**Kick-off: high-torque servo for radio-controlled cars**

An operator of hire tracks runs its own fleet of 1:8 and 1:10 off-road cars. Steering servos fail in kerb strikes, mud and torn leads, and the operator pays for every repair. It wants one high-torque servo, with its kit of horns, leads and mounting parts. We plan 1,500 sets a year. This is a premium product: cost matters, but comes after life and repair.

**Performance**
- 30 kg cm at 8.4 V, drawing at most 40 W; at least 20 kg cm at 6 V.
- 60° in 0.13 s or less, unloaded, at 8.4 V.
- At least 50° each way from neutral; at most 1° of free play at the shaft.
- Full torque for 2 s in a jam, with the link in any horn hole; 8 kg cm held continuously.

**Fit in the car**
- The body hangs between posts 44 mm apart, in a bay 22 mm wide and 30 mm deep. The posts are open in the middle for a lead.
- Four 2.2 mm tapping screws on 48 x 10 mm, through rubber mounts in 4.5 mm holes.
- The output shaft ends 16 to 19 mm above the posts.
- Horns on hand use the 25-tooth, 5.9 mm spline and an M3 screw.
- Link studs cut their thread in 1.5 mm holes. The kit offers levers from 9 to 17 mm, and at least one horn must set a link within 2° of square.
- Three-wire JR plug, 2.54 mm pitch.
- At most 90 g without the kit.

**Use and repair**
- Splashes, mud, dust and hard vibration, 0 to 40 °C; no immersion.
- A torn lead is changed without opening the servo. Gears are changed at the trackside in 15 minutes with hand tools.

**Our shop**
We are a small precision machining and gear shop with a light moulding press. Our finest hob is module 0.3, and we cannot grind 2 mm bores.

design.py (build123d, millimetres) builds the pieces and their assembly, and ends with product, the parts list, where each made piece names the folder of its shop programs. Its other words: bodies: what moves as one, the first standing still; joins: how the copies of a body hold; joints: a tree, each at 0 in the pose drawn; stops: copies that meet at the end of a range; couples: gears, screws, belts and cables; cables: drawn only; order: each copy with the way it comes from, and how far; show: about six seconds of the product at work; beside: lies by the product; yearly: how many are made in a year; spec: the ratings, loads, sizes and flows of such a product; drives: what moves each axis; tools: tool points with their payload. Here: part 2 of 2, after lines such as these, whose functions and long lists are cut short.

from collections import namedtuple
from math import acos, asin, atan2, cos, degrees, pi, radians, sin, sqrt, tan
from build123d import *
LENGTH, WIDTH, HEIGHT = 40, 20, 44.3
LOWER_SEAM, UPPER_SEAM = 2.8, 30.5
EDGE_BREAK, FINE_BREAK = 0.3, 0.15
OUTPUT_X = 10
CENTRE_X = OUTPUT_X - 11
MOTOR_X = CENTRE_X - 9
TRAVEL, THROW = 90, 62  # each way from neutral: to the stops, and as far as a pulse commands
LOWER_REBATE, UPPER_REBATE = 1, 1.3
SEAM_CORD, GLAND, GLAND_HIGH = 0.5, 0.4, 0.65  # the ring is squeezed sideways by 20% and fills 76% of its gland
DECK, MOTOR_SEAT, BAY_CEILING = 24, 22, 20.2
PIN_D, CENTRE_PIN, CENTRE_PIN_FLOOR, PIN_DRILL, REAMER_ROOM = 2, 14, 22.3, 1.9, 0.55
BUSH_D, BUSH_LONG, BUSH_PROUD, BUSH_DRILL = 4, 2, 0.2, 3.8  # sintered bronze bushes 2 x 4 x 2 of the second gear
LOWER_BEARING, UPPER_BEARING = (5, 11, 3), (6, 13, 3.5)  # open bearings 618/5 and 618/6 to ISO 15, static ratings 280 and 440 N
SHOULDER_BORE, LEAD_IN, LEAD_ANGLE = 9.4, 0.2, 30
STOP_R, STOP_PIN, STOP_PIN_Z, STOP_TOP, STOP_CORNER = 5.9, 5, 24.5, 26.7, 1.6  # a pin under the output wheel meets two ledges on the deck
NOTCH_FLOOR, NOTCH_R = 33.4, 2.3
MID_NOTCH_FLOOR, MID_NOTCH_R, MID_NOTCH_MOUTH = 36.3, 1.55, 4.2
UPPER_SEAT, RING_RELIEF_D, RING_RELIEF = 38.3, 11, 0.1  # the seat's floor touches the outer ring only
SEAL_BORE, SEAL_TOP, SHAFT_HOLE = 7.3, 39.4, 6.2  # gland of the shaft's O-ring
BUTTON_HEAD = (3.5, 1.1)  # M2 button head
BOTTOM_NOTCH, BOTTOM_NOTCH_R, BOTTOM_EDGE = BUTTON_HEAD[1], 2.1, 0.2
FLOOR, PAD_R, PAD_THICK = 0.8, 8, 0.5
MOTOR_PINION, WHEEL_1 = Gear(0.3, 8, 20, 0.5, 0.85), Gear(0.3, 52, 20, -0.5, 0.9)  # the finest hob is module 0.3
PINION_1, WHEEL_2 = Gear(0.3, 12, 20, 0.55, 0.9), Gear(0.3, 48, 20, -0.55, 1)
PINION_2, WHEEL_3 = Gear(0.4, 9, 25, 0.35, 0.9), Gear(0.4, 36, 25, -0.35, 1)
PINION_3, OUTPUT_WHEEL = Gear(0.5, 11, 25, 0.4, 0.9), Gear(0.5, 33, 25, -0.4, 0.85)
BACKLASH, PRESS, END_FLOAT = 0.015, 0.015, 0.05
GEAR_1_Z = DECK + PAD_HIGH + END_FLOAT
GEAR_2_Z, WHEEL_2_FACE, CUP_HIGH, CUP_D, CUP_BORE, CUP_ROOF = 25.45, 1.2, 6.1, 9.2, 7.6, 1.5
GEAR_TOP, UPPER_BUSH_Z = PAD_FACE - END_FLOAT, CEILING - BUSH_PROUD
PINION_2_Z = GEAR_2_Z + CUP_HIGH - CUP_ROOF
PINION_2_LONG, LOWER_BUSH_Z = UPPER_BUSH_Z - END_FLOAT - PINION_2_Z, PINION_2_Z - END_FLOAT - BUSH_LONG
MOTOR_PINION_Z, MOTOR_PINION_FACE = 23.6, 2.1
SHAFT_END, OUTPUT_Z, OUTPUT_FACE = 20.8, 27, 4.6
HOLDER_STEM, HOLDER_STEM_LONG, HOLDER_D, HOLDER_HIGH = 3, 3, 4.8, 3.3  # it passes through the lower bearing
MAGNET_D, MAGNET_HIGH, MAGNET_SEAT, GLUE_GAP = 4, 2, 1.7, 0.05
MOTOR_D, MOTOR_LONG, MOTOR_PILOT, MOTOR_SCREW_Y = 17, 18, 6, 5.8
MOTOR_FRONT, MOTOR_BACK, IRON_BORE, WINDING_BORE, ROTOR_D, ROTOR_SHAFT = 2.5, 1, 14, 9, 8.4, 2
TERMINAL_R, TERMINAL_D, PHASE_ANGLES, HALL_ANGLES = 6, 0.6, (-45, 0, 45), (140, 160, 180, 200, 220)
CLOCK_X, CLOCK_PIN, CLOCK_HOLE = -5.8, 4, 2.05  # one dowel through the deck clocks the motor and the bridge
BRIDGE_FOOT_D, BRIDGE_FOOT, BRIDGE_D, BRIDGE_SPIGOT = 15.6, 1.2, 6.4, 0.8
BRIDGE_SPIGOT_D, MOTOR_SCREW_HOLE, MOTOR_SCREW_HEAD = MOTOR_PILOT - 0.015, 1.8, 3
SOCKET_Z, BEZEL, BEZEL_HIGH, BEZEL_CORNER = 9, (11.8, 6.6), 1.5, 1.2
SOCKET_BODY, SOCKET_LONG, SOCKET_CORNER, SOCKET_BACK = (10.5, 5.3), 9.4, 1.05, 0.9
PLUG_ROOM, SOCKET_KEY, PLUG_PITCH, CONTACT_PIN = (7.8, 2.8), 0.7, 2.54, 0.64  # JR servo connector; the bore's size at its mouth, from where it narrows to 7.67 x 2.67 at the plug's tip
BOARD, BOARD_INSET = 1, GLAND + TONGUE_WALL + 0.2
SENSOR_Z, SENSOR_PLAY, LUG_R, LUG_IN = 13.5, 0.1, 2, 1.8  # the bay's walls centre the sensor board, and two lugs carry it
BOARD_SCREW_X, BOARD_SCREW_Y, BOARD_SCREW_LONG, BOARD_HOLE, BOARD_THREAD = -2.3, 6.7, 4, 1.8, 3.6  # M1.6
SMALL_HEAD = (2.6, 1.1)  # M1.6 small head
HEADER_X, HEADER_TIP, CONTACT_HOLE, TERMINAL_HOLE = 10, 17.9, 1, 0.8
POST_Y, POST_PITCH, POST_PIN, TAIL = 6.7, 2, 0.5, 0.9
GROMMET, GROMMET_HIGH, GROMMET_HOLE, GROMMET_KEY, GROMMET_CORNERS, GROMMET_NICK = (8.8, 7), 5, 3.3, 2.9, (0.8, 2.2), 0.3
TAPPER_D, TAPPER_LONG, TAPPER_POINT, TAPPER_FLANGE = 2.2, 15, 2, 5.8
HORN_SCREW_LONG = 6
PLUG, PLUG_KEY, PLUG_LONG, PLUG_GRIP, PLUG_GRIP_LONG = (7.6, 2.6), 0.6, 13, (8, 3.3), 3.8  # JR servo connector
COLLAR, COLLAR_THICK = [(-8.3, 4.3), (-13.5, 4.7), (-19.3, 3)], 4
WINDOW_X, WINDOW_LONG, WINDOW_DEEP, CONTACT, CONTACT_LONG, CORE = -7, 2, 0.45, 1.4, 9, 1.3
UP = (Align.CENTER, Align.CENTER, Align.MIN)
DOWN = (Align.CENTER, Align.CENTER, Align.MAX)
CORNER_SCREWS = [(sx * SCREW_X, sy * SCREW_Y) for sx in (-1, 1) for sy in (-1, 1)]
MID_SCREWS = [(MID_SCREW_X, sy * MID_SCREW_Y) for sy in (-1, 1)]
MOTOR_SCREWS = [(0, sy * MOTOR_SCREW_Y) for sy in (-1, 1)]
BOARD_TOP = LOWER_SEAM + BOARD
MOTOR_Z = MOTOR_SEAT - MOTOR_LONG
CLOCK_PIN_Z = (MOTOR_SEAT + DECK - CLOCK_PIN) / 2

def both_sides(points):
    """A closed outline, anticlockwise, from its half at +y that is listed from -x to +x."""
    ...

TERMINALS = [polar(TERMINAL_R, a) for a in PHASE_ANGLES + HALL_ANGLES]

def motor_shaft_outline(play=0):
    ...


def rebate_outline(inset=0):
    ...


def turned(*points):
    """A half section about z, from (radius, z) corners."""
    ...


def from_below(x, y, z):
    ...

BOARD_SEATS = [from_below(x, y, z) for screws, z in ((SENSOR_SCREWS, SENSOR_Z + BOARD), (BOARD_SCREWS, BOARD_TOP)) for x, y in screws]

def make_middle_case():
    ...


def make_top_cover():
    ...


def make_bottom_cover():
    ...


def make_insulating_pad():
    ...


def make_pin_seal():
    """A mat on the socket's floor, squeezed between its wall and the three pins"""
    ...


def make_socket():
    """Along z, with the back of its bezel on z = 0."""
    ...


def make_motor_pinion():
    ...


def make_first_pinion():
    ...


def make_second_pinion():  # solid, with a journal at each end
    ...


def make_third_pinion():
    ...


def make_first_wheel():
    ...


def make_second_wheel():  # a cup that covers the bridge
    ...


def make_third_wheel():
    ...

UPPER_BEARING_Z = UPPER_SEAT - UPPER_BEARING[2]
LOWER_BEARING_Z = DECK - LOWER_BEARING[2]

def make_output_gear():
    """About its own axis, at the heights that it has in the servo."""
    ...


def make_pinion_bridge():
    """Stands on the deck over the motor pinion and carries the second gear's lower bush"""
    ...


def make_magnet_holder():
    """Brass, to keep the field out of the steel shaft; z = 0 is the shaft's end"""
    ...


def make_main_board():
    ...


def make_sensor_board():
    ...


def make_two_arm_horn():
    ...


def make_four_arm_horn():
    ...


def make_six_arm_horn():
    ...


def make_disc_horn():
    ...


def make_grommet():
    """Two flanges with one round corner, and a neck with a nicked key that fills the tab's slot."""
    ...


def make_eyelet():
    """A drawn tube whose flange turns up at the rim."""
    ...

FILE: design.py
# ---------------------------------------------------------------- bought parts

def machine_screw(d, long, head_d, head_high, key, rounded):
    """A socket screw with its bearing face on z = 0."""
    with BuildPart() as screw:
        Cylinder(head_d / 2, head_high, align=UP)
        fillet(screw.faces().sort_by(Axis.Z)[-1].edges(), rounded)
        Cylinder(d / 2, long, align=DOWN)
        chamfer(screw.faces().sort_by(Axis.Z)[0].edges(), 0.12 * d)
        with BuildSketch(Plane.XY.offset(head_high)):
            RegularPolygon(key / 2, 6, major_radius=False)
        extrude(amount=-0.65 * head_high, mode=Mode.SUBTRACT)
    return screw.part


def make_cover_screw():
    return machine_screw(2, 6, *BUTTON_HEAD, 1.3, 0.7)


def make_middle_screw():
    return machine_screw(1.6, 10, *SMALL_HEAD, 1.3, 0.3)


def make_board_screw():
    return machine_screw(1.6, BOARD_SCREW_LONG, *SMALL_HEAD, 1.3, 0.3)


def make_bottom_screw():
    return machine_screw(2, 5, *BUTTON_HEAD, 1.3, 0.7)


def make_horn_screw():
    return machine_screw(3, HORN_SCREW_LONG, 5.5, 3, 2.5, 0.3)


def make_motor_screw():
    with BuildPart() as screw:
        revolve(turned((0, 0), (0, -5), (0.6, -5), (0.8, -4.8), (0.8, -0.75), (MOTOR_SCREW_HEAD / 2, -0.05), (MOTOR_SCREW_HEAD / 2, 0)), Axis.Z)
        Box(1.6, 0.35, 0.5, align=DOWN, mode=Mode.SUBTRACT)
        Box(0.35, 1.6, 0.5, align=DOWN, mode=Mode.SUBTRACT)
    return screw.part


def make_mounting_screw():
    with BuildPart() as screw:
        Cylinder(2.1, 2.2, align=UP)
        fillet(screw.faces().sort_by(Axis.Z)[-1].edges(), 1.1)
        revolve(turned((0, 0.6), (0, -TAPPER_LONG), (0.1, -TAPPER_LONG), (TAPPER_D / 2, TAPPER_POINT - TAPPER_LONG), (TAPPER_D / 2, 0), (TAPPER_FLANGE / 2, 0), (TAPPER_FLANGE / 2, 0.4), (2.1, 0.6)), Axis.Z)
        with Locations((0, 0, 2.2)):
            Box(2.4, 0.55, 1.2, align=DOWN, mode=Mode.SUBTRACT)
            Box(0.55, 2.4, 1.2, align=DOWN, mode=Mode.SUBTRACT)
    return screw.part


def dowel(long):
    with BuildPart() as pin:
        Cylinder(PIN_D / 2, long, align=UP)
        chamfer(pin.edges().filter_by(GeomType.CIRCLE), 0.25)
    return pin.part


def make_centre_pin():
    return dowel(CENTRE_PIN)


def make_clocking_pin():
    return dowel(CLOCK_PIN)


def make_stop_pin():
    return dowel(STOP_PIN)


def ring(bore, outside, wide):
    with BuildPart() as part:
        Cylinder(outside / 2, wide, align=UP)
        Cylinder(bore / 2, wide, align=UP, mode=Mode.SUBTRACT)
    return part.part


def make_gear_bush():
    with BuildPart() as bush:
        Cylinder((BUSH_D + PRESS) / 2, BUSH_LONG, align=UP)
        Cylinder(PIN_D / 2, BUSH_LONG, align=UP, mode=Mode.SUBTRACT)
        chamfer(bush.edges().filter_by(GeomType.CIRCLE), FINE_BREAK)
    return bush.part


def make_upper_bearing_outer():  # with its balls and cage
    return ring(UPPER_BEARING[0] + 2.1, *UPPER_BEARING[1:])


def make_upper_bearing_inner():
    return ring(UPPER_BEARING[0], UPPER_BEARING[0] + 2, UPPER_BEARING[2])


def make_lower_bearing_outer():  # with its balls and cage
    return ring(LOWER_BEARING[0] + 1.9, *LOWER_BEARING[1:])


def make_lower_bearing_inner():
    return ring(LOWER_BEARING[0], LOWER_BEARING[0] + 1.8, LOWER_BEARING[2])


def make_seam_seal():
    """An O-ring as it lies stretched round a cover's tongue"""
    path = rebate_outline(GLAND / 2).wire()
    with BuildPart() as seal:
        with BuildSketch(Plane(path @ 0, z_dir=path % 0)):
            Circle(SEAM_CORD / 2)
        sweep(path=path)
    return seal.part


def make_shaft_seal():
    with BuildPart() as seal:
        Torus((UPPER_BEARING[0] + SEAL_BORE) / 4, 0.4)
    return seal.part


def make_magnet():
    with BuildPart() as magnet:
        Cylinder(MAGNET_D / 2, MAGNET_HIGH, align=UP)
        chamfer(magnet.edges().filter_by(GeomType.CIRCLE), FINE_BREAK)
    return magnet.part


def make_motor_stator():
    """Can, iron and front plate; z = 0 is the motor's back"""
    with BuildPart() as stator:
        with Locations((0, 0, MOTOR_BACK)):
            Cylinder(MOTOR_D / 2, MOTOR_LONG - MOTOR_BACK, align=UP)
        chamfer(stator.faces().sort_by(Axis.Z)[-1].edges(), EDGE_BREAK)
        with Locations((0, 0, MOTOR_LONG)):
            Cylinder((MOTOR_PILOT - 0.02) / 2, 1, align=UP)
            with Locations(*MOTOR_SCREWS):
                Cylinder(0.8, MOTOR_FRONT - 0.2, align=DOWN, mode=Mode.SUBTRACT)
            with Locations((CLOCK_X, 0)):
                CounterSinkHole(CLOCK_HOLE / 2, CLOCK_HOLE / 2 + LEAD_IN, CLOCK_PIN / 2 - 0.5, 90)
        Cylinder(IRON_BORE / 2, MOTOR_LONG - MOTOR_FRONT, align=UP, mode=Mode.SUBTRACT)
        Cylinder((ROTOR_SHAFT + 0.04) / 2, MOTOR_LONG + 1, align=UP, mode=Mode.SUBTRACT)
    return stator.part


def make_motor_winding():
    return ring(WINDING_BORE, IRON_BORE, MOTOR_LONG - MOTOR_FRONT - MOTOR_BACK)


def make_motor_hall_board():
    """The motor's end board: three Hall sensors, the rear bush and eight terminals"""
    with BuildPart() as board:
        Cylinder(MOTOR_D / 2, MOTOR_BACK, align=UP)
        Cylinder(1.7, MOTOR_BACK + 1.2, align=UP)
        with Locations((0, 0, MOTOR_BACK)), PolarLocations(3, 3):
            Box(1.6, 2.9, 1, align=UP)
        Cylinder((ROTOR_SHAFT + 0.04) / 2, MOTOR_LONG, align=UP, mode=Mode.SUBTRACT)
        with Locations(*TERMINALS):
            Cylinder(TERMINAL_D / 2, MOTOR_Z - LOWER_SEAM + TAIL, align=DOWN)
    return board.part


def make_motor_rotor():
    tip = motor_shaft_outline()
    with BuildPart() as rotor:
        with Locations((0, 0, 0.2)):
            Cylinder(ROTOR_SHAFT / 2, MOTOR_PINION_Z - MOTOR_Z - 0.2, align=UP)
        extrude(Plane.XY.offset(MOTOR_PINION_Z - MOTOR_Z) * tip, MOTOR_PINION_FACE)
        with Locations((0, 0, MOTOR_BACK + 1.3)):
            Cylinder(ROTOR_D / 2, MOTOR_LONG - MOTOR_FRONT - MOTOR_BACK - 1.4, align=UP)
    return rotor.part


def make_socket_header():
    """Three angled pins; z = 0 is the top of the main board"""
    rise = SOCKET_Z - BOARD_TOP
    with BuildPart() as header:
        Box(PLUG_PITCH, 3 * PLUG_PITCH, 2.4, align=UP)
        with GridLocations(0, PLUG_PITCH, 1, 3):
            with Locations((0, 0, -BOARD - TAIL)):
                Box(CONTACT_PIN, CONTACT_PIN, rise + BOARD + TAIL + CONTACT_PIN / 2, align=UP)
            with Locations((0, 0, rise)):
                Box(HEADER_TIP - HEADER_X, CONTACT_PIN, CONTACT_PIN, align=(Align.MIN, Align.CENTER, Align.CENTER))
    return header.part


def make_board_post():
    """A two-pin stacking header between the boards"""
    gap = SENSOR_Z - BOARD_TOP
    with BuildPart() as post:
        with Locations((0, 0, 0), (0, 0, gap - 1.5)):
            Box(2 * POST_PITCH, POST_PITCH, 1.5, align=UP)
        with Locations((0, 0, gap / 2)), GridLocations(POST_PITCH, 0, 2, 1):
            Box(POST_PIN, POST_PIN, gap + 2 * (BOARD + TAIL))
    return post.part


def plug_housing(rear):
    """Along x, with its front on x = 0 and the contacts' windows toward +z."""
    with BuildPart() as plug:
        Box(PLUG_LONG, *PLUG, align=(Align.MAX, Align.CENTER, Align.CENTER))
        chamfer(plug.edges().filter_by(Axis.X).group_by(Axis.Z)[0], PLUG_KEY)
        add(rear)
        with Locations((WINDOW_X, 0, PLUG[1] / 2)):
            Box(WINDOW_LONG, PLUG[0], WINDOW_DEEP, align=DOWN, mode=Mode.SUBTRACT)
        with GridLocations(0, PLUG_PITCH, 1, 3):
            Box(0.6, 0.9, 0.9, align=(Align.MAX, Align.CENTER, Align.CENTER), mode=Mode.SUBTRACT)
            with Locations((-0.6, 0, 0)):
                Box(CONTACT_LONG, CONTACT, CONTACT, align=(Align.MAX, Align.CENTER, Align.CENTER), mode=Mode.SUBTRACT)
            with Locations((WINDOW_X, 0, 0)):
                Box(WINDOW_LONG, CONTACT, PLUG[1], align=UP, mode=Mode.SUBTRACT)
    return plug.part


def make_plug():
    with BuildPart() as grip:
        with Locations((PLUG_GRIP_LONG / 2 - PLUG_LONG, 0, 0)):
            Box(PLUG_GRIP_LONG, *PLUG_GRIP)
        fillet(grip.edges().filter_by(Axis.X), EDGE_BREAK)
    return plug_housing(grip.part)


def make_collar_plug():
    with BuildPart() as collar:
        with BuildSketch():
            Polygon(*both_sides(COLLAR[::-1]), align=None)
        extrude(amount=COLLAR_THICK / 2, both=True)
        fillet(collar.edges(), 0.6)
    return plug_housing(collar.part)


def make_plug_contact():
    with BuildPart() as contact:
        with Locations((-0.6, 0, 0)):
            Box(CONTACT_LONG, CONTACT, CONTACT, align=(Align.MAX, Align.CENTER, Align.CENTER))
            Box(5.5, CONTACT_PIN, CONTACT_PIN, align=(Align.MAX, Align.CENTER, Align.CENTER), mode=Mode.SUBTRACT)
        with Locations((WINDOW_X, 0, 0)):
            Box(WINDOW_LONG - 0.6, CONTACT - 0.4, PLUG[1] / 2 - 0.15, align=UP)
    return contact.part


def make_lead_band():
    with BuildPart() as band:
        with BuildSketch(Plane.YZ):
            RectangleRounded(7.2, 5.2, 1.2)
            RectangleRounded(6.2, 4.2, 0.7, mode=Mode.SUBTRACT)
        extrude(amount=1.1, both=True)
    return band.part


# ---------------------------------------------------------------- the kit on the table

SERVO = Location((0, 0, WIDTH / 2), (90, 0, 0))
SOCKET = SERVO * Plane.YZ.offset(LENGTH / 2).location * Location((0, SOCKET_Z))
ON_TOP, UNDER, SOCKET_END, ABOVE = [0, -1, 0], [0, 1, 0], [1, 0, 0], [0, 0, 1]


def in_servo(x=0, y=0, z=0, turn=0):
    return SERVO * Location((x, y, z), (0, 0, turn))


def point(x, y, z):
    return [round(v, 3) for v in in_servo(x, y, z).position]


def lying(x, y, turn, head_r, shank_r, reach):
    tilt = atan2(head_r - shank_r, reach)
    return Location((x, y, head_r * cos(tilt)), (0, 0, turn)) * Rotation(90 - degrees(tilt), 0, 0)


def meshed(pinion, wheel, wheel_turn, toward):
    """How far a pinion, which lies at the angle toward from its wheel, is turned so that their teeth interlock."""
    return (toward + 180 + (180 - (wheel_turn - toward) * wheel.teeth) / pinion.teeth) % (360 / pinion.teeth)


THIRD_GEAR_TURN = meshed(PINION_3, OUTPUT_WHEEL, 0, 180)
SECOND_GEAR_TURN = meshed(PINION_2, WHEEL_3, THIRD_GEAR_TURN, 180)
FIRST_GEAR_TURN = meshed(PINION_1, WHEEL_2, SECOND_GEAR_TURN, 0)
MOTOR_TURN = meshed(MOTOR_PINION, WHEEL_1, FIRST_GEAR_TURN, 180)
TURNED_OVER = Location((0, 0, GROMMET_HIGH), (0, 180, 0))
GROMMET_PLACES = [Location((15.6, -101.6)), Location((31.7, -101.4), -2), Location((16.5, -116.3), 2) * TURNED_OVER, Location((31.8, -115.9), 2) * TURNED_OVER]
EYELET_PLACES = [(-16.2, -98.7), (-0.6, -100), (-16, -114.7), (-0.1, -114.5)]
TAPPER_PLACES = [(54.9, -120.3, 2), (71.1, -119.6, 0), (85.6, -120, -3.5), (98.6, -120.7, -1.5)]
LEAN = 50
PLUGS = [Location((94.7, -23.9, PLUG_GRIP[1] / 2), (180, 0, 178)), Location((83.2, -17.5, 4.35), (180 - LEAN, 0, 2))]
COLLAR_PLUGS = [Location((158.8, -26.9, COLLAR_THICK / 2), (0, 0, 1)), Location((82, -27.3, 4.7), (180 - LEAN, 0, 0))]
BAND = (60.5, -23.3, 2.6)
SHORT_WAY = [((116, -25.5), (1, -0.12)), ((128, -26.7), (1, -0.06))]
LONG_WAY = [((60.5, -21.3), (-1, 0)), ((48.5, -18.6), (-1, 0)), ((43.5, -22.8), (0, -1)), ((48, -27), (1, 0)), ((60.5, -25.3), (1, 0)), ((76, -28.6), (1, 0)),
            ((83.4, -24.4), (0, 1)), ((75, -20.5), (-1, 0)), ((60.5, -22.6), (-1, 0)), ((48.8, -20), (-1, 0)), ((44.9, -22.8), (0, -1)), ((48.6, -25.6), (1, 0)), ((58.5, -24), (1, 0))]


def core_end(plug, long, core, way):
    """Where a core leaves the back of its plug."""
    return ["case", [round(v, 2) for v in (plug * Location((-long, core * PLUG_PITCH * 0.8, 0))).position], [round(way * v, 2) for v in plug.x_axis.direction]]


def lead_cores():
    for k in (-1, 0, 1):
        flat = [["case", [x, y + k * CORE, 1.7], [*way, 0]] for (x, y), way in SHORT_WAY]
        on_edge = [["case", [x, y, BAND[2] + k * CORE], [*way, 0]] for (x, y), way in LONG_WAY]
        for plug, collar_plug, way in zip(PLUGS, COLLAR_PLUGS, (flat, on_edge)):
            yield {"d": CORE, "finish": "black plastic", "through": [core_end(plug, PLUG_LONG, k, -1), *way, core_end(collar_plug, -COLLAR[-1][0], k, 1)]}


if __name__ == "__main__":
    cover_screw, middle_screw, bottom_screw, motor_screw, board_post = make_cover_screw(), make_middle_screw(), make_bottom_screw(), make_motor_screw(), make_board_post()
    seam_seal, gear_bush, board_screw = make_seam_seal(), make_gear_bush(), make_board_screw()
    grommet, eyelet, mounting_screw, plug, collar_plug, contact = make_grommet(), make_eyelet(), make_mounting_screw(), make_plug(), make_collar_plug(), make_plug_contact()
    assembly = Compound(children=[
        in_servo() * make_middle_case(),  # Middle case-1
        in_servo() * make_top_cover(),  # Top cover-1
        in_servo() * make_bottom_cover(),  # Bottom cover-1
        *[in_servo(z=z) * seam_seal for z in (UPPER_SEAM - UPPER_REBATE + GLAND_HIGH / 2, BOARD_TOP - GLAND_HIGH / 2)],  # Seam seal
        in_servo(z=FLOOR) * make_insulating_pad(),  # Insulating pad-1
        *[in_servo(x, y, NOTCH_FLOOR) * cover_screw for x, y in CORNER_SCREWS],  # Cover screw
        *[in_servo(x, y, MID_NOTCH_FLOOR) * middle_screw for x, y in MID_SCREWS],  # Middle screw
        *[SERVO * from_below(x, y, BOTTOM_NOTCH) * bottom_screw for x, y in CORNER_SCREWS],  # Bottom screw
        in_servo(MOTOR_X, 0, MOTOR_Z) * make_motor_stator(),  # Motor stator-1
        in_servo(MOTOR_X, 0, MOTOR_Z + MOTOR_BACK) * make_motor_winding(),  # Motor winding-1
        in_servo(MOTOR_X, 0, MOTOR_Z) * make_motor_hall_board(),  # Motor Hall board-1
        in_servo(MOTOR_X, 0, MOTOR_Z, MOTOR_TURN) * make_motor_rotor(),  # Motor rotor-1
        in_servo(MOTOR_X, 0, MOTOR_PINION_Z, MOTOR_TURN) * make_motor_pinion(),  # Motor pinion-1
        in_servo(MOTOR_X, 0, DECK) * make_pinion_bridge(),  # Pinion bridge-1
        *[in_servo(MOTOR_X + x, y, DECK + BRIDGE_FOOT) * motor_screw for x, y in MOTOR_SCREWS],  # Motor screw
        in_servo(CENTRE_X, 0, CENTRE_PIN_FLOOR) * make_centre_pin(),  # Centre pin-1
        in_servo(MOTOR_X + CLOCK_X, 0, CLOCK_PIN_Z) * make_clocking_pin(),  # Clocking pin-1
        *[in_servo(MOTOR_X, 0, z) * gear_bush for z in (LOWER_BUSH_Z, UPPER_BUSH_Z)],  # Gear bush
        in_servo(CENTRE_X, 0, GEAR_1_Z, FIRST_GEAR_TURN) * make_first_wheel(),  # First wheel-1
        in_servo(CENTRE_X, 0, GEAR_1_Z, FIRST_GEAR_TURN) * make_first_pinion(),  # First pinion-1
        in_servo(MOTOR_X, 0, GEAR_2_Z, SECOND_GEAR_TURN) * make_second_wheel(),  # Second wheel-1
        in_servo(MOTOR_X, 0, PINION_2_Z, SECOND_GEAR_TURN) * make_second_pinion(),  # Second pinion-1
        in_servo(CENTRE_X, 0, GEAR_TOP, THIRD_GEAR_TURN) * from_below(0, 0, 0) * make_third_wheel(),  # Third wheel-1
        in_servo(CENTRE_X, 0, GEAR_TOP, THIRD_GEAR_TURN) * from_below(0, 0, 0) * make_third_pinion(),  # Third pinion-1
        in_servo(OUTPUT_X) * make_output_gear(),  # Output gear-1
        in_servo(OUTPUT_X + STOP_R, 0, STOP_PIN_Z) * make_stop_pin(),  # Stop pin-1
        in_servo(OUTPUT_X, 0, UPPER_BEARING_Z) * make_upper_bearing_outer(),  # Upper bearing outer-1
        in_servo(OUTPUT_X, 0, UPPER_BEARING_Z) * make_upper_bearing_inner(),  # Upper bearing inner-1
        in_servo(OUTPUT_X, 0, LOWER_BEARING_Z) * make_lower_bearing_outer(),  # Lower bearing outer-1
        in_servo(OUTPUT_X, 0, LOWER_BEARING_Z) * make_lower_bearing_inner(),  # Lower bearing inner-1
        in_servo(OUTPUT_X, 0, (UPPER_SEAT + RING_RELIEF + SEAL_TOP) / 2) * make_shaft_seal(),  # Shaft seal-1
        in_servo(OUTPUT_X, 0, SHAFT_END) * make_magnet_holder(),  # Magnet holder-1
        in_servo(OUTPUT_X, 0, SHAFT_END - HOLDER_HIGH + MAGNET_SEAT - MAGNET_HIGH) * make_magnet(),  # Magnet-1
        in_servo(z=LOWER_SEAM) * make_main_board(),  # Main board-1
        in_servo(z=SENSOR_Z) * make_sensor_board(),  # Sensor board-1
        *[SERVO * place * Location((0, 0, BOARD)) * board_screw for place in BOARD_SEATS],  # Board screw
        *[in_servo(OUTPUT_X, side * POST_Y, BOARD_TOP) * board_post for side in (1, -1)],  # Board post
        in_servo(HEADER_X, 0, BOARD_TOP) * make_socket_header(),  # Socket header-1
        SOCKET * make_socket(),  # Socket-1
        SOCKET * Location((0, 0, SOCKET_BACK - SOCKET_LONG)) * make_pin_seal(),  # Pin seal-1
        Location((-4.6, -74.7, 0), (0, 0, -0.5)) * make_two_arm_horn(),  # Two-arm horn-1
        Location((46.8, -76.6, 0), (0, 0, 0.5)) * make_four_arm_horn(),  # Four-arm horn-1
        Location((93.5, -78.5, 0), (0, 0, -4.5)) * make_six_arm_horn(),  # Six-arm horn-1
        Location((145, -77.8, 0), (0, 0, 24)) * make_disc_horn(),  # Disc horn-1
        *[place * grommet for place in GROMMET_PLACES],  # Grommet
        *[Location((x, y, 0)) * eyelet for x, y in EYELET_PLACES],  # Eyelet
        *[lying(x, y, turn, TAPPER_FLANGE / 2, TAPPER_D / 2, TAPPER_LONG - TAPPER_POINT) * mounting_screw for x, y, turn in TAPPER_PLACES],  # Mounting screw
        lying(115.7, -117.9, 5, 2.75, 1.5, HORN_SCREW_LONG - 0.36) * make_horn_screw(),  # Horn screw-1
        *[place * plug for place in PLUGS],  # Plug
        *[place * collar_plug for place in COLLAR_PLUGS],  # Collar plug
        *[place * Location((0, k * PLUG_PITCH)) * contact for place in PLUGS + COLLAR_PLUGS for k in (-1, 0, 1)],  # Plug contact
        Location(BAND) * make_lead_band(),  # Lead band-1
    ])


def copies(name, count):
    return [f"{name}-{k + 1}" for k in range(count)]


def made(folder, material, finish):
    return {"folder": folder, "material": material, "finish": finish}


def bought(name, material, finish, grams, **more):
    return {"bought": name, "material": material, "finish": finish, "grams": grams, **more}


def screw_thread(d, pitch, long, start=0):
    return [{"male": True, "d": d, "pitch": pitch, "from": [0, 0, -start], "to": [0, 0, -long]}]


def put(names, way, travel):
    return {"put": [names] if isinstance(names, str) else names, "from": way, "travel": travel}


def group(name, first, *steps):
    return {"group": name, "steps": [{"put": [first] if isinstance(first, str) else first}, *steps]}


def spindle(name, x, **more):
    return {"name": name, "type": "hinge", "on": "case", "moves": name, "at": point(x, 0, UPPER_SEAM), "axis": ON_TOP, **more}


def mesh(follows, drive, follower, driver, between):
    return {"follows": follows, "drive": drive, "ratio": -driver.teeth / follower.teeth, "between": between}


MOTOR = "brushless servo motor 17 x 18 with Hall sensors, 8.4 V 10 W, 3800 rpm/V, 1.25 ohm"
MOTOR_PARTS = ["Motor stator-1", "Motor winding-1", "Motor Hall board-1", "Motor rotor-1"]
LEAD = "servo lead, three cores 0.33 mm2, JR plugs"
GEAR_STEEL, BLACK_NYLON, BLACK_ANODISED = ("stainless steel 420", "stainless steel"), ("PA6-GF30", "#222224 plastic"), ("aluminium 6061-T6", "#1f1e21 anodised aluminium")
KIT = ["Two-arm horn-1", "Four-arm horn-1", "Six-arm horn-1", "Disc horn-1", *copies("Grommet", 4), *copies("Eyelet", 4), *copies("Mounting screw", 4), "Horn screw-1", "Lead band-1"]
LEAD_ENDS = [[name, *copies("Plug contact", 12)[3 * k:3 * k + 3]] for k, name in enumerate(copies("Plug", 2) + copies("Collar plug", 2))]

product = {
    "name": "High-torque RC servo, 30 kg cm, with its kit",
    "yearly": 1500,
    "pieces": {
        "Middle case": made("middle_case", *BLACK_ANODISED),
        "Top cover": made("top_cover", *BLACK_ANODISED),
        "Bottom cover": made("bottom_cover", *BLACK_ANODISED),
        "Insulating pad": made("insulating_pad", "foam", "grey foam"),
        "Socket": made("socket", *BLACK_NYLON),
        "Pin seal": made("pin_seal", "rubber NBR", "black rubber"),
        "Motor pinion": made("motor_pinion", *GEAR_STEEL),
        "First wheel": made("first_wheel", *GEAR_STEEL),
        "First pinion": made("first_pinion", *GEAR_STEEL),
        "Second wheel": made("second_wheel", *GEAR_STEEL),
        "Second pinion": made("second_pinion", *GEAR_STEEL),
        "Third wheel": made("third_wheel", *GEAR_STEEL),
        "Third pinion": made("third_pinion", *GEAR_STEEL),
        "Output gear": made("output_gear", *GEAR_STEEL),
        "Pinion bridge": made("pinion_bridge", "aluminium 7075-T6", "aluminium"),
        "Magnet holder": made("magnet_holder", "brass C360", "brass"),
        "Main board": made("main_board", "FR4", "green"),
        "Sensor board": made("sensor_board", "FR4", "green"),
        "Two-arm horn": made("two_arm_horn", *BLACK_NYLON),
        "Four-arm horn": made("four_arm_horn", *BLACK_NYLON),
        "Six-arm horn": made("six_arm_horn", *BLACK_NYLON),
        "Disc horn": made("disc_horn", *BLACK_NYLON),
        "Motor stator": bought(MOTOR, "steel", "steel", 8.5, threads=[{"male": False, "d": 1.6, "pitch": 0.35, "from": [x, y, MOTOR_LONG], "to": [x, y, MOTOR_LONG - MOTOR_FRONT + 0.2]} for x, y in MOTOR_SCREWS]),
        "Motor winding": bought(MOTOR, "copper", "copper", 4.5),
        "Motor Hall board": bought(MOTOR, "FR4", "green plastic", 0.5),
        "Motor rotor": bought(MOTOR, "steel", "nickel", 4.5),
        "Upper bearing outer": bought("open deep-groove ball bearing 618/6, 6 x 13 x 3.5", "bearing steel 100Cr6", "steel", 1.35),
        "Upper bearing inner": bought("open deep-groove ball bearing 618/6, 6 x 13 x 3.5", "bearing steel 100Cr6", "steel", 0.55),
        "Lower bearing outer": bought("open deep-groove ball bearing 618/5, 5 x 11 x 3", "bearing steel 100Cr6", "steel", 0.85),
        "Lower bearing inner": bought("open deep-groove ball bearing 618/5, 5 x 11 x 3", "bearing steel 100Cr6", "steel", 0.35),
        "Gear bush": bought("oil-filled sintered bronze bush 2 x 4 x 2", "sintered bronze", "bronze", 0.12),
        "Centre pin": bought("hardened and ground needle pin 2 x 14", "bearing steel 100Cr6", "steel", 0.34),
        "Clocking pin": bought("hardened dowel pin ISO 8734 2 x 4", "bearing steel 100Cr6", "steel", 0.1),
        "Stop pin": bought("hardened dowel pin ISO 8734 2 x 5", "bearing steel 100Cr6", "steel", 0.12),
        "Shaft seal": bought("O-ring 6 x 0.8 NBR", "rubber NBR", "black rubber", 0.01),
        "Seam seal": bought("O-ring 31 x 0.5 NBR", "rubber NBR", "black rubber", 0.02),
        "Magnet": bought("neodymium magnet 4 x 2, magnetised across its diameter", "steel", "nickel", 0.19),
        "Socket header": bought("supply and signal socket: angled pin header 1 x 3, 2.54 mm, 5 A", "brass", "gold", 0.25),
        "Board post": bought("stacking pin header 1 x 2, 2 mm", "brass", "black plastic", 0.1),
        "Cover screw": bought("button head socket screw M2 x 6 with locking patch", "stainless steel 304", "stainless steel", 0.18, threads=screw_thread(2, 0.4, 6)),

        "Middle screw": bought("small-head socket screw M1.6 x 10 with locking patch and a sealing coat under its head", "stainless steel 304", "stainless steel", 0.16, threads=screw_thread(1.6, 0.35, 10)),
        "Board screw": bought("small-head socket screw M1.6 x 4 with locking patch", "stainless steel 304", "stainless steel", 0.09, threads=screw_thread(1.6, 0.35, BOARD_SCREW_LONG)),
        "Bottom screw": bought("button head socket screw M2 x 5 with locking patch", "stainless steel 304", "stainless steel", 0.16, threads=screw_thread(2, 0.4, 5)),
        "Motor screw": bought("countersunk screw ISO 7046 M1.6 x 5 with locking patch", "stainless steel 304", "stainless steel", 0.08, threads=screw_thread(1.6, 0.35, 5, 0.75)),
        "Horn screw": {"bought": "ISO4762 M3x6", "finish": "blackened steel"},
        "Mounting screw": bought("flanged tapping screw 2.2 x 15", "steel", "#c2b59a nickel", 0.6, threads=screw_thread(2.2, -0.9, TAPPER_LONG, 5)),
        "Grommet": bought("rectangular servo mounting grommet for a 4.5 mm hole", "rubber NBR", "black rubber", 0.19),
        "Eyelet": bought("flanged servo mounting eyelet 3.4 x 5", "brass C260", "#4b4749 nickel", 0.12),
        "Plug": bought(LEAD, "PA6", "#333335 plastic", 0.3),
        "Collar plug": bought(LEAD, "PA6", "#222224 plastic", 0.7),
        "Plug contact": bought(LEAD, "phosphor bronze", "gold", 0.05),
        "Lead band": bought("rubber cable band 2 mm", "rubber", "black rubber", 0.03),
    },
    "bodies": {
        "case": ["Middle case-1"],
        "output": ["Output gear-1", "Stop pin-1", "Upper bearing inner-1", "Lower bearing inner-1", "Magnet holder-1", "Magnet-1"],
        "third gear": ["Third wheel-1", "Third pinion-1"],
        "second gear": ["Second wheel-1", "Second pinion-1"],
        "first gear": ["First wheel-1", "First pinion-1"],
        "rotor": ["Motor rotor-1", "Motor pinion-1"],
    },
    # The centre pin and the bearings' inner rings are push fits, and the motor pinion slides on its shaft, whose flat drives it; all are shut in at both ends.
    "joins": [
        # A light press centres each wheel; the teeth take the torque, and a shoulder and a thrust face keep it on.
        ["First pinion-1", "First wheel-1", "press"],
        ["Second pinion-1", "Second wheel-1", "press"],
        ["Third pinion-1", "Third wheel-1", "press"],
        ["Stop pin-1", "Output gear-1", "glue"],
        ["Clocking pin-1", "Middle case-1", "glue"],
        ["Gear bush-1", "Pinion bridge-1", "press"],
        ["Gear bush-2", "Top cover-1", "press"],
        # The outer rings have a transition fit, and the shaft's collars keep them on their shoulders
        ["Upper bearing outer-1", "Top cover-1", "press"],
        ["Lower bearing outer-1", "Middle case-1", "press"],
        ["Magnet holder-1", "Output gear-1", "glue"],
        ["Magnet-1", "Magnet holder-1", "glue"],
        ["Socket-1", "Middle case-1", "glue"],  # neutral-curing (alkoxy) silicone sealant, which lets go for a repair
        ["Pin seal-1", "Socket-1", "press"],
        ["Insulating pad-1", "Bottom cover-1", "glue"],  # self-adhesive
        ["Socket header-1", "Main board-1", "solder"],
        ["Motor Hall board-1", "Main board-1", "solder"],
        *[[post, board, "solder"] for post in copies("Board post", 2) for board in ("Main board-1", "Sensor board-1")],
    ],
    "joints": [
        spindle("output", OUTPUT_X, range=[-TRAVEL, TRAVEL]),  # from stop to stop; the controller uses less of it
        spindle("third gear", CENTRE_X),
        spindle("second gear", MOTOR_X),
        spindle("first gear", CENTRE_X),
        spindle("rotor", MOTOR_X),
    ],
    "stops": [{"joint": "output", "at": end, "between": ["Stop pin-1", "Middle case-1"]} for end in (-TRAVEL, TRAVEL)],
    "couples": [
        mesh("third gear", "output", PINION_3, OUTPUT_WHEEL, ["Third pinion-1", "Output gear-1"]),
        mesh("second gear", "third gear", PINION_2, WHEEL_3, ["Second pinion-1", "Third wheel-1"]),
        mesh("first gear", "second gear", PINION_1, WHEEL_2, ["First pinion-1", "Second wheel-1"]),
        mesh("rotor", "first gear", MOTOR_PINION, WHEEL_1, ["Motor pinion-1", "First wheel-1"]),
    ],
    # The motor gives 2.51 mN m an ampere. Greased (friction 0.1), the 312 : 1 train passes 75% of it, and the ratings need 67%: 25 kg cm at 6 V and 4.7 A,
    # 30 kg cm at 5.6 A. The current limit is trimmed on the test stand to 30 kg cm, which is about 5 A and never over 5.6.
    # At 8.4 V the controller holds the motor to 27600 rpm, which is 60 degrees in 0.113 s.
    # A hobby servo has no rating for steady load: rated is its stall torque at 6 V, for a few seconds
    "drives": [{"joint": "output", "by": ["Motor stator-1", "Motor rotor-1"], "rated": 2.45, "peak": 2.94, "speed": 531, "brake": False}],
    "tools": [{"on": "Output gear-1", "at": point(OUTPUT_X + 10, 0, HEIGHT), "payload_kg": 25}],
    # Rails: 5 to 8.4 V, 4.8 A at stall (5.6 A in the motor at 85% duty), from the receiver through either lead and the socket header to the main board; 3.3 V, 50 mA, from its regulator.
    # Motor: three half bridges of the main board, each with a push-pull driver for both gates, through three terminals; its Hall sensors through five more.
    # Angle sensor: on the sensor board, 3.3 V and I2C through the two board posts.
    # There is no brake, fan or stop button: the controller cuts the bridge on the reading of its shunt's amplifier or of its thermistor.
    # It also sums the square of the current as a model of the winding's heat: 3 s at the limit (68 K), then 1.6 A (3.2 W), which the case sheds.
    "cables": list(lead_cores()),
    # Grease: 0.3 g of lithium grease with MoS2, NLGI 2, in the pinions' bores, on pins, journals, thrust faces and teeth, and in both ball bearings, as each goes in.
    # The three O-rings take a film of silicone grease.
    "order": [
        {"put": ["Middle case-1"]},
        put(["Lower bearing outer-1", "Lower bearing inner-1"], ON_TOP, 12),
        put(["Centre pin-1", "Clocking pin-1"], ON_TOP, 12),
        put(MOTOR_PARTS, UNDER, 30),
        put("Motor pinion-1", ON_TOP, 15),
        group("first gear", "First wheel-1", put("First pinion-1", ON_TOP, 5)),
        put("@first gear", ON_TOP, 15),
        group("bridge", "Pinion bridge-1", put("Gear bush-1", ON_TOP, 6)),
        put("@bridge", ON_TOP, 15),
        put(copies("Motor screw", 2), ON_TOP, 18),
        group("second gear", "Second wheel-1", put("Second pinion-1", ON_TOP, 7)),
        put("@second gear", ON_TOP, 15),
        group("output", "Output gear-1", put("Stop pin-1", UNDER, 10), put("Magnet holder-1", UNDER, 5), put("Magnet-1", UNDER, 5)),
        put("@output", ON_TOP, 20),
        group("third gear", "Third pinion-1", put("Third wheel-1", ON_TOP, 5)),
        put("@third gear", ON_TOP, 18),
        group("top", "Top cover-1", put(["Shaft seal-1", "Gear bush-2"], UNDER, 12), put(["Upper bearing outer-1", "Upper bearing inner-1"], UNDER, 12), put("Seam seal-1", UNDER, 3)),
        put("@top", ON_TOP, 18),
        put(copies("Cover screw", 4) + copies("Middle screw", 2), ON_TOP, 20),
        group("sensor", "Sensor board-1", put(copies("Board post", 2), UNDER, 5)),
        put("@sensor", UNDER, 18),
        put(copies("Board screw", 4)[:2], UNDER, 18),
        group("controller", "Main board-1", put("Socket header-1", ON_TOP, 5)),
        put("@controller", UNDER, 12),
        put(copies("Board screw", 4)[2:], UNDER, 8),  # the posts and the motor's terminals are soldered once these are tight
        group("socket", "Socket-1", put("Pin seal-1", SOCKET_END, 12)),
        put("@socket", SOCKET_END, 18),
        group("bottom", "Bottom cover-1", put(["Insulating pad-1", "Seam seal-2"], ON_TOP, 5)),
        put("@bottom", UNDER, 6),
        put(copies("Bottom screw", 4), UNDER, 10),
        *[put(end, ABOVE, 15) for end in LEAD_ENDS],
        put(KIT, ABOVE, 15),
    ],
    "show": [
        {"move": {"output": 45}, "seconds": 0.8},
        {"move": {"output": -45}, "seconds": 1},
        {"move": {"output": THROW}, "seconds": 1.4},
        {"move": {"output": -THROW}, "seconds": 1.8},
        {"move": {"output": 0}, "seconds": 1},
    ],
    "beside": KIT + [name for end in LEAD_ENDS for name in end],
    "spec": {"grams": 100, "volts": 8.4, "watts": 40, "loads": [{"joint": "output", "newton_metres": 2.94}]},
}
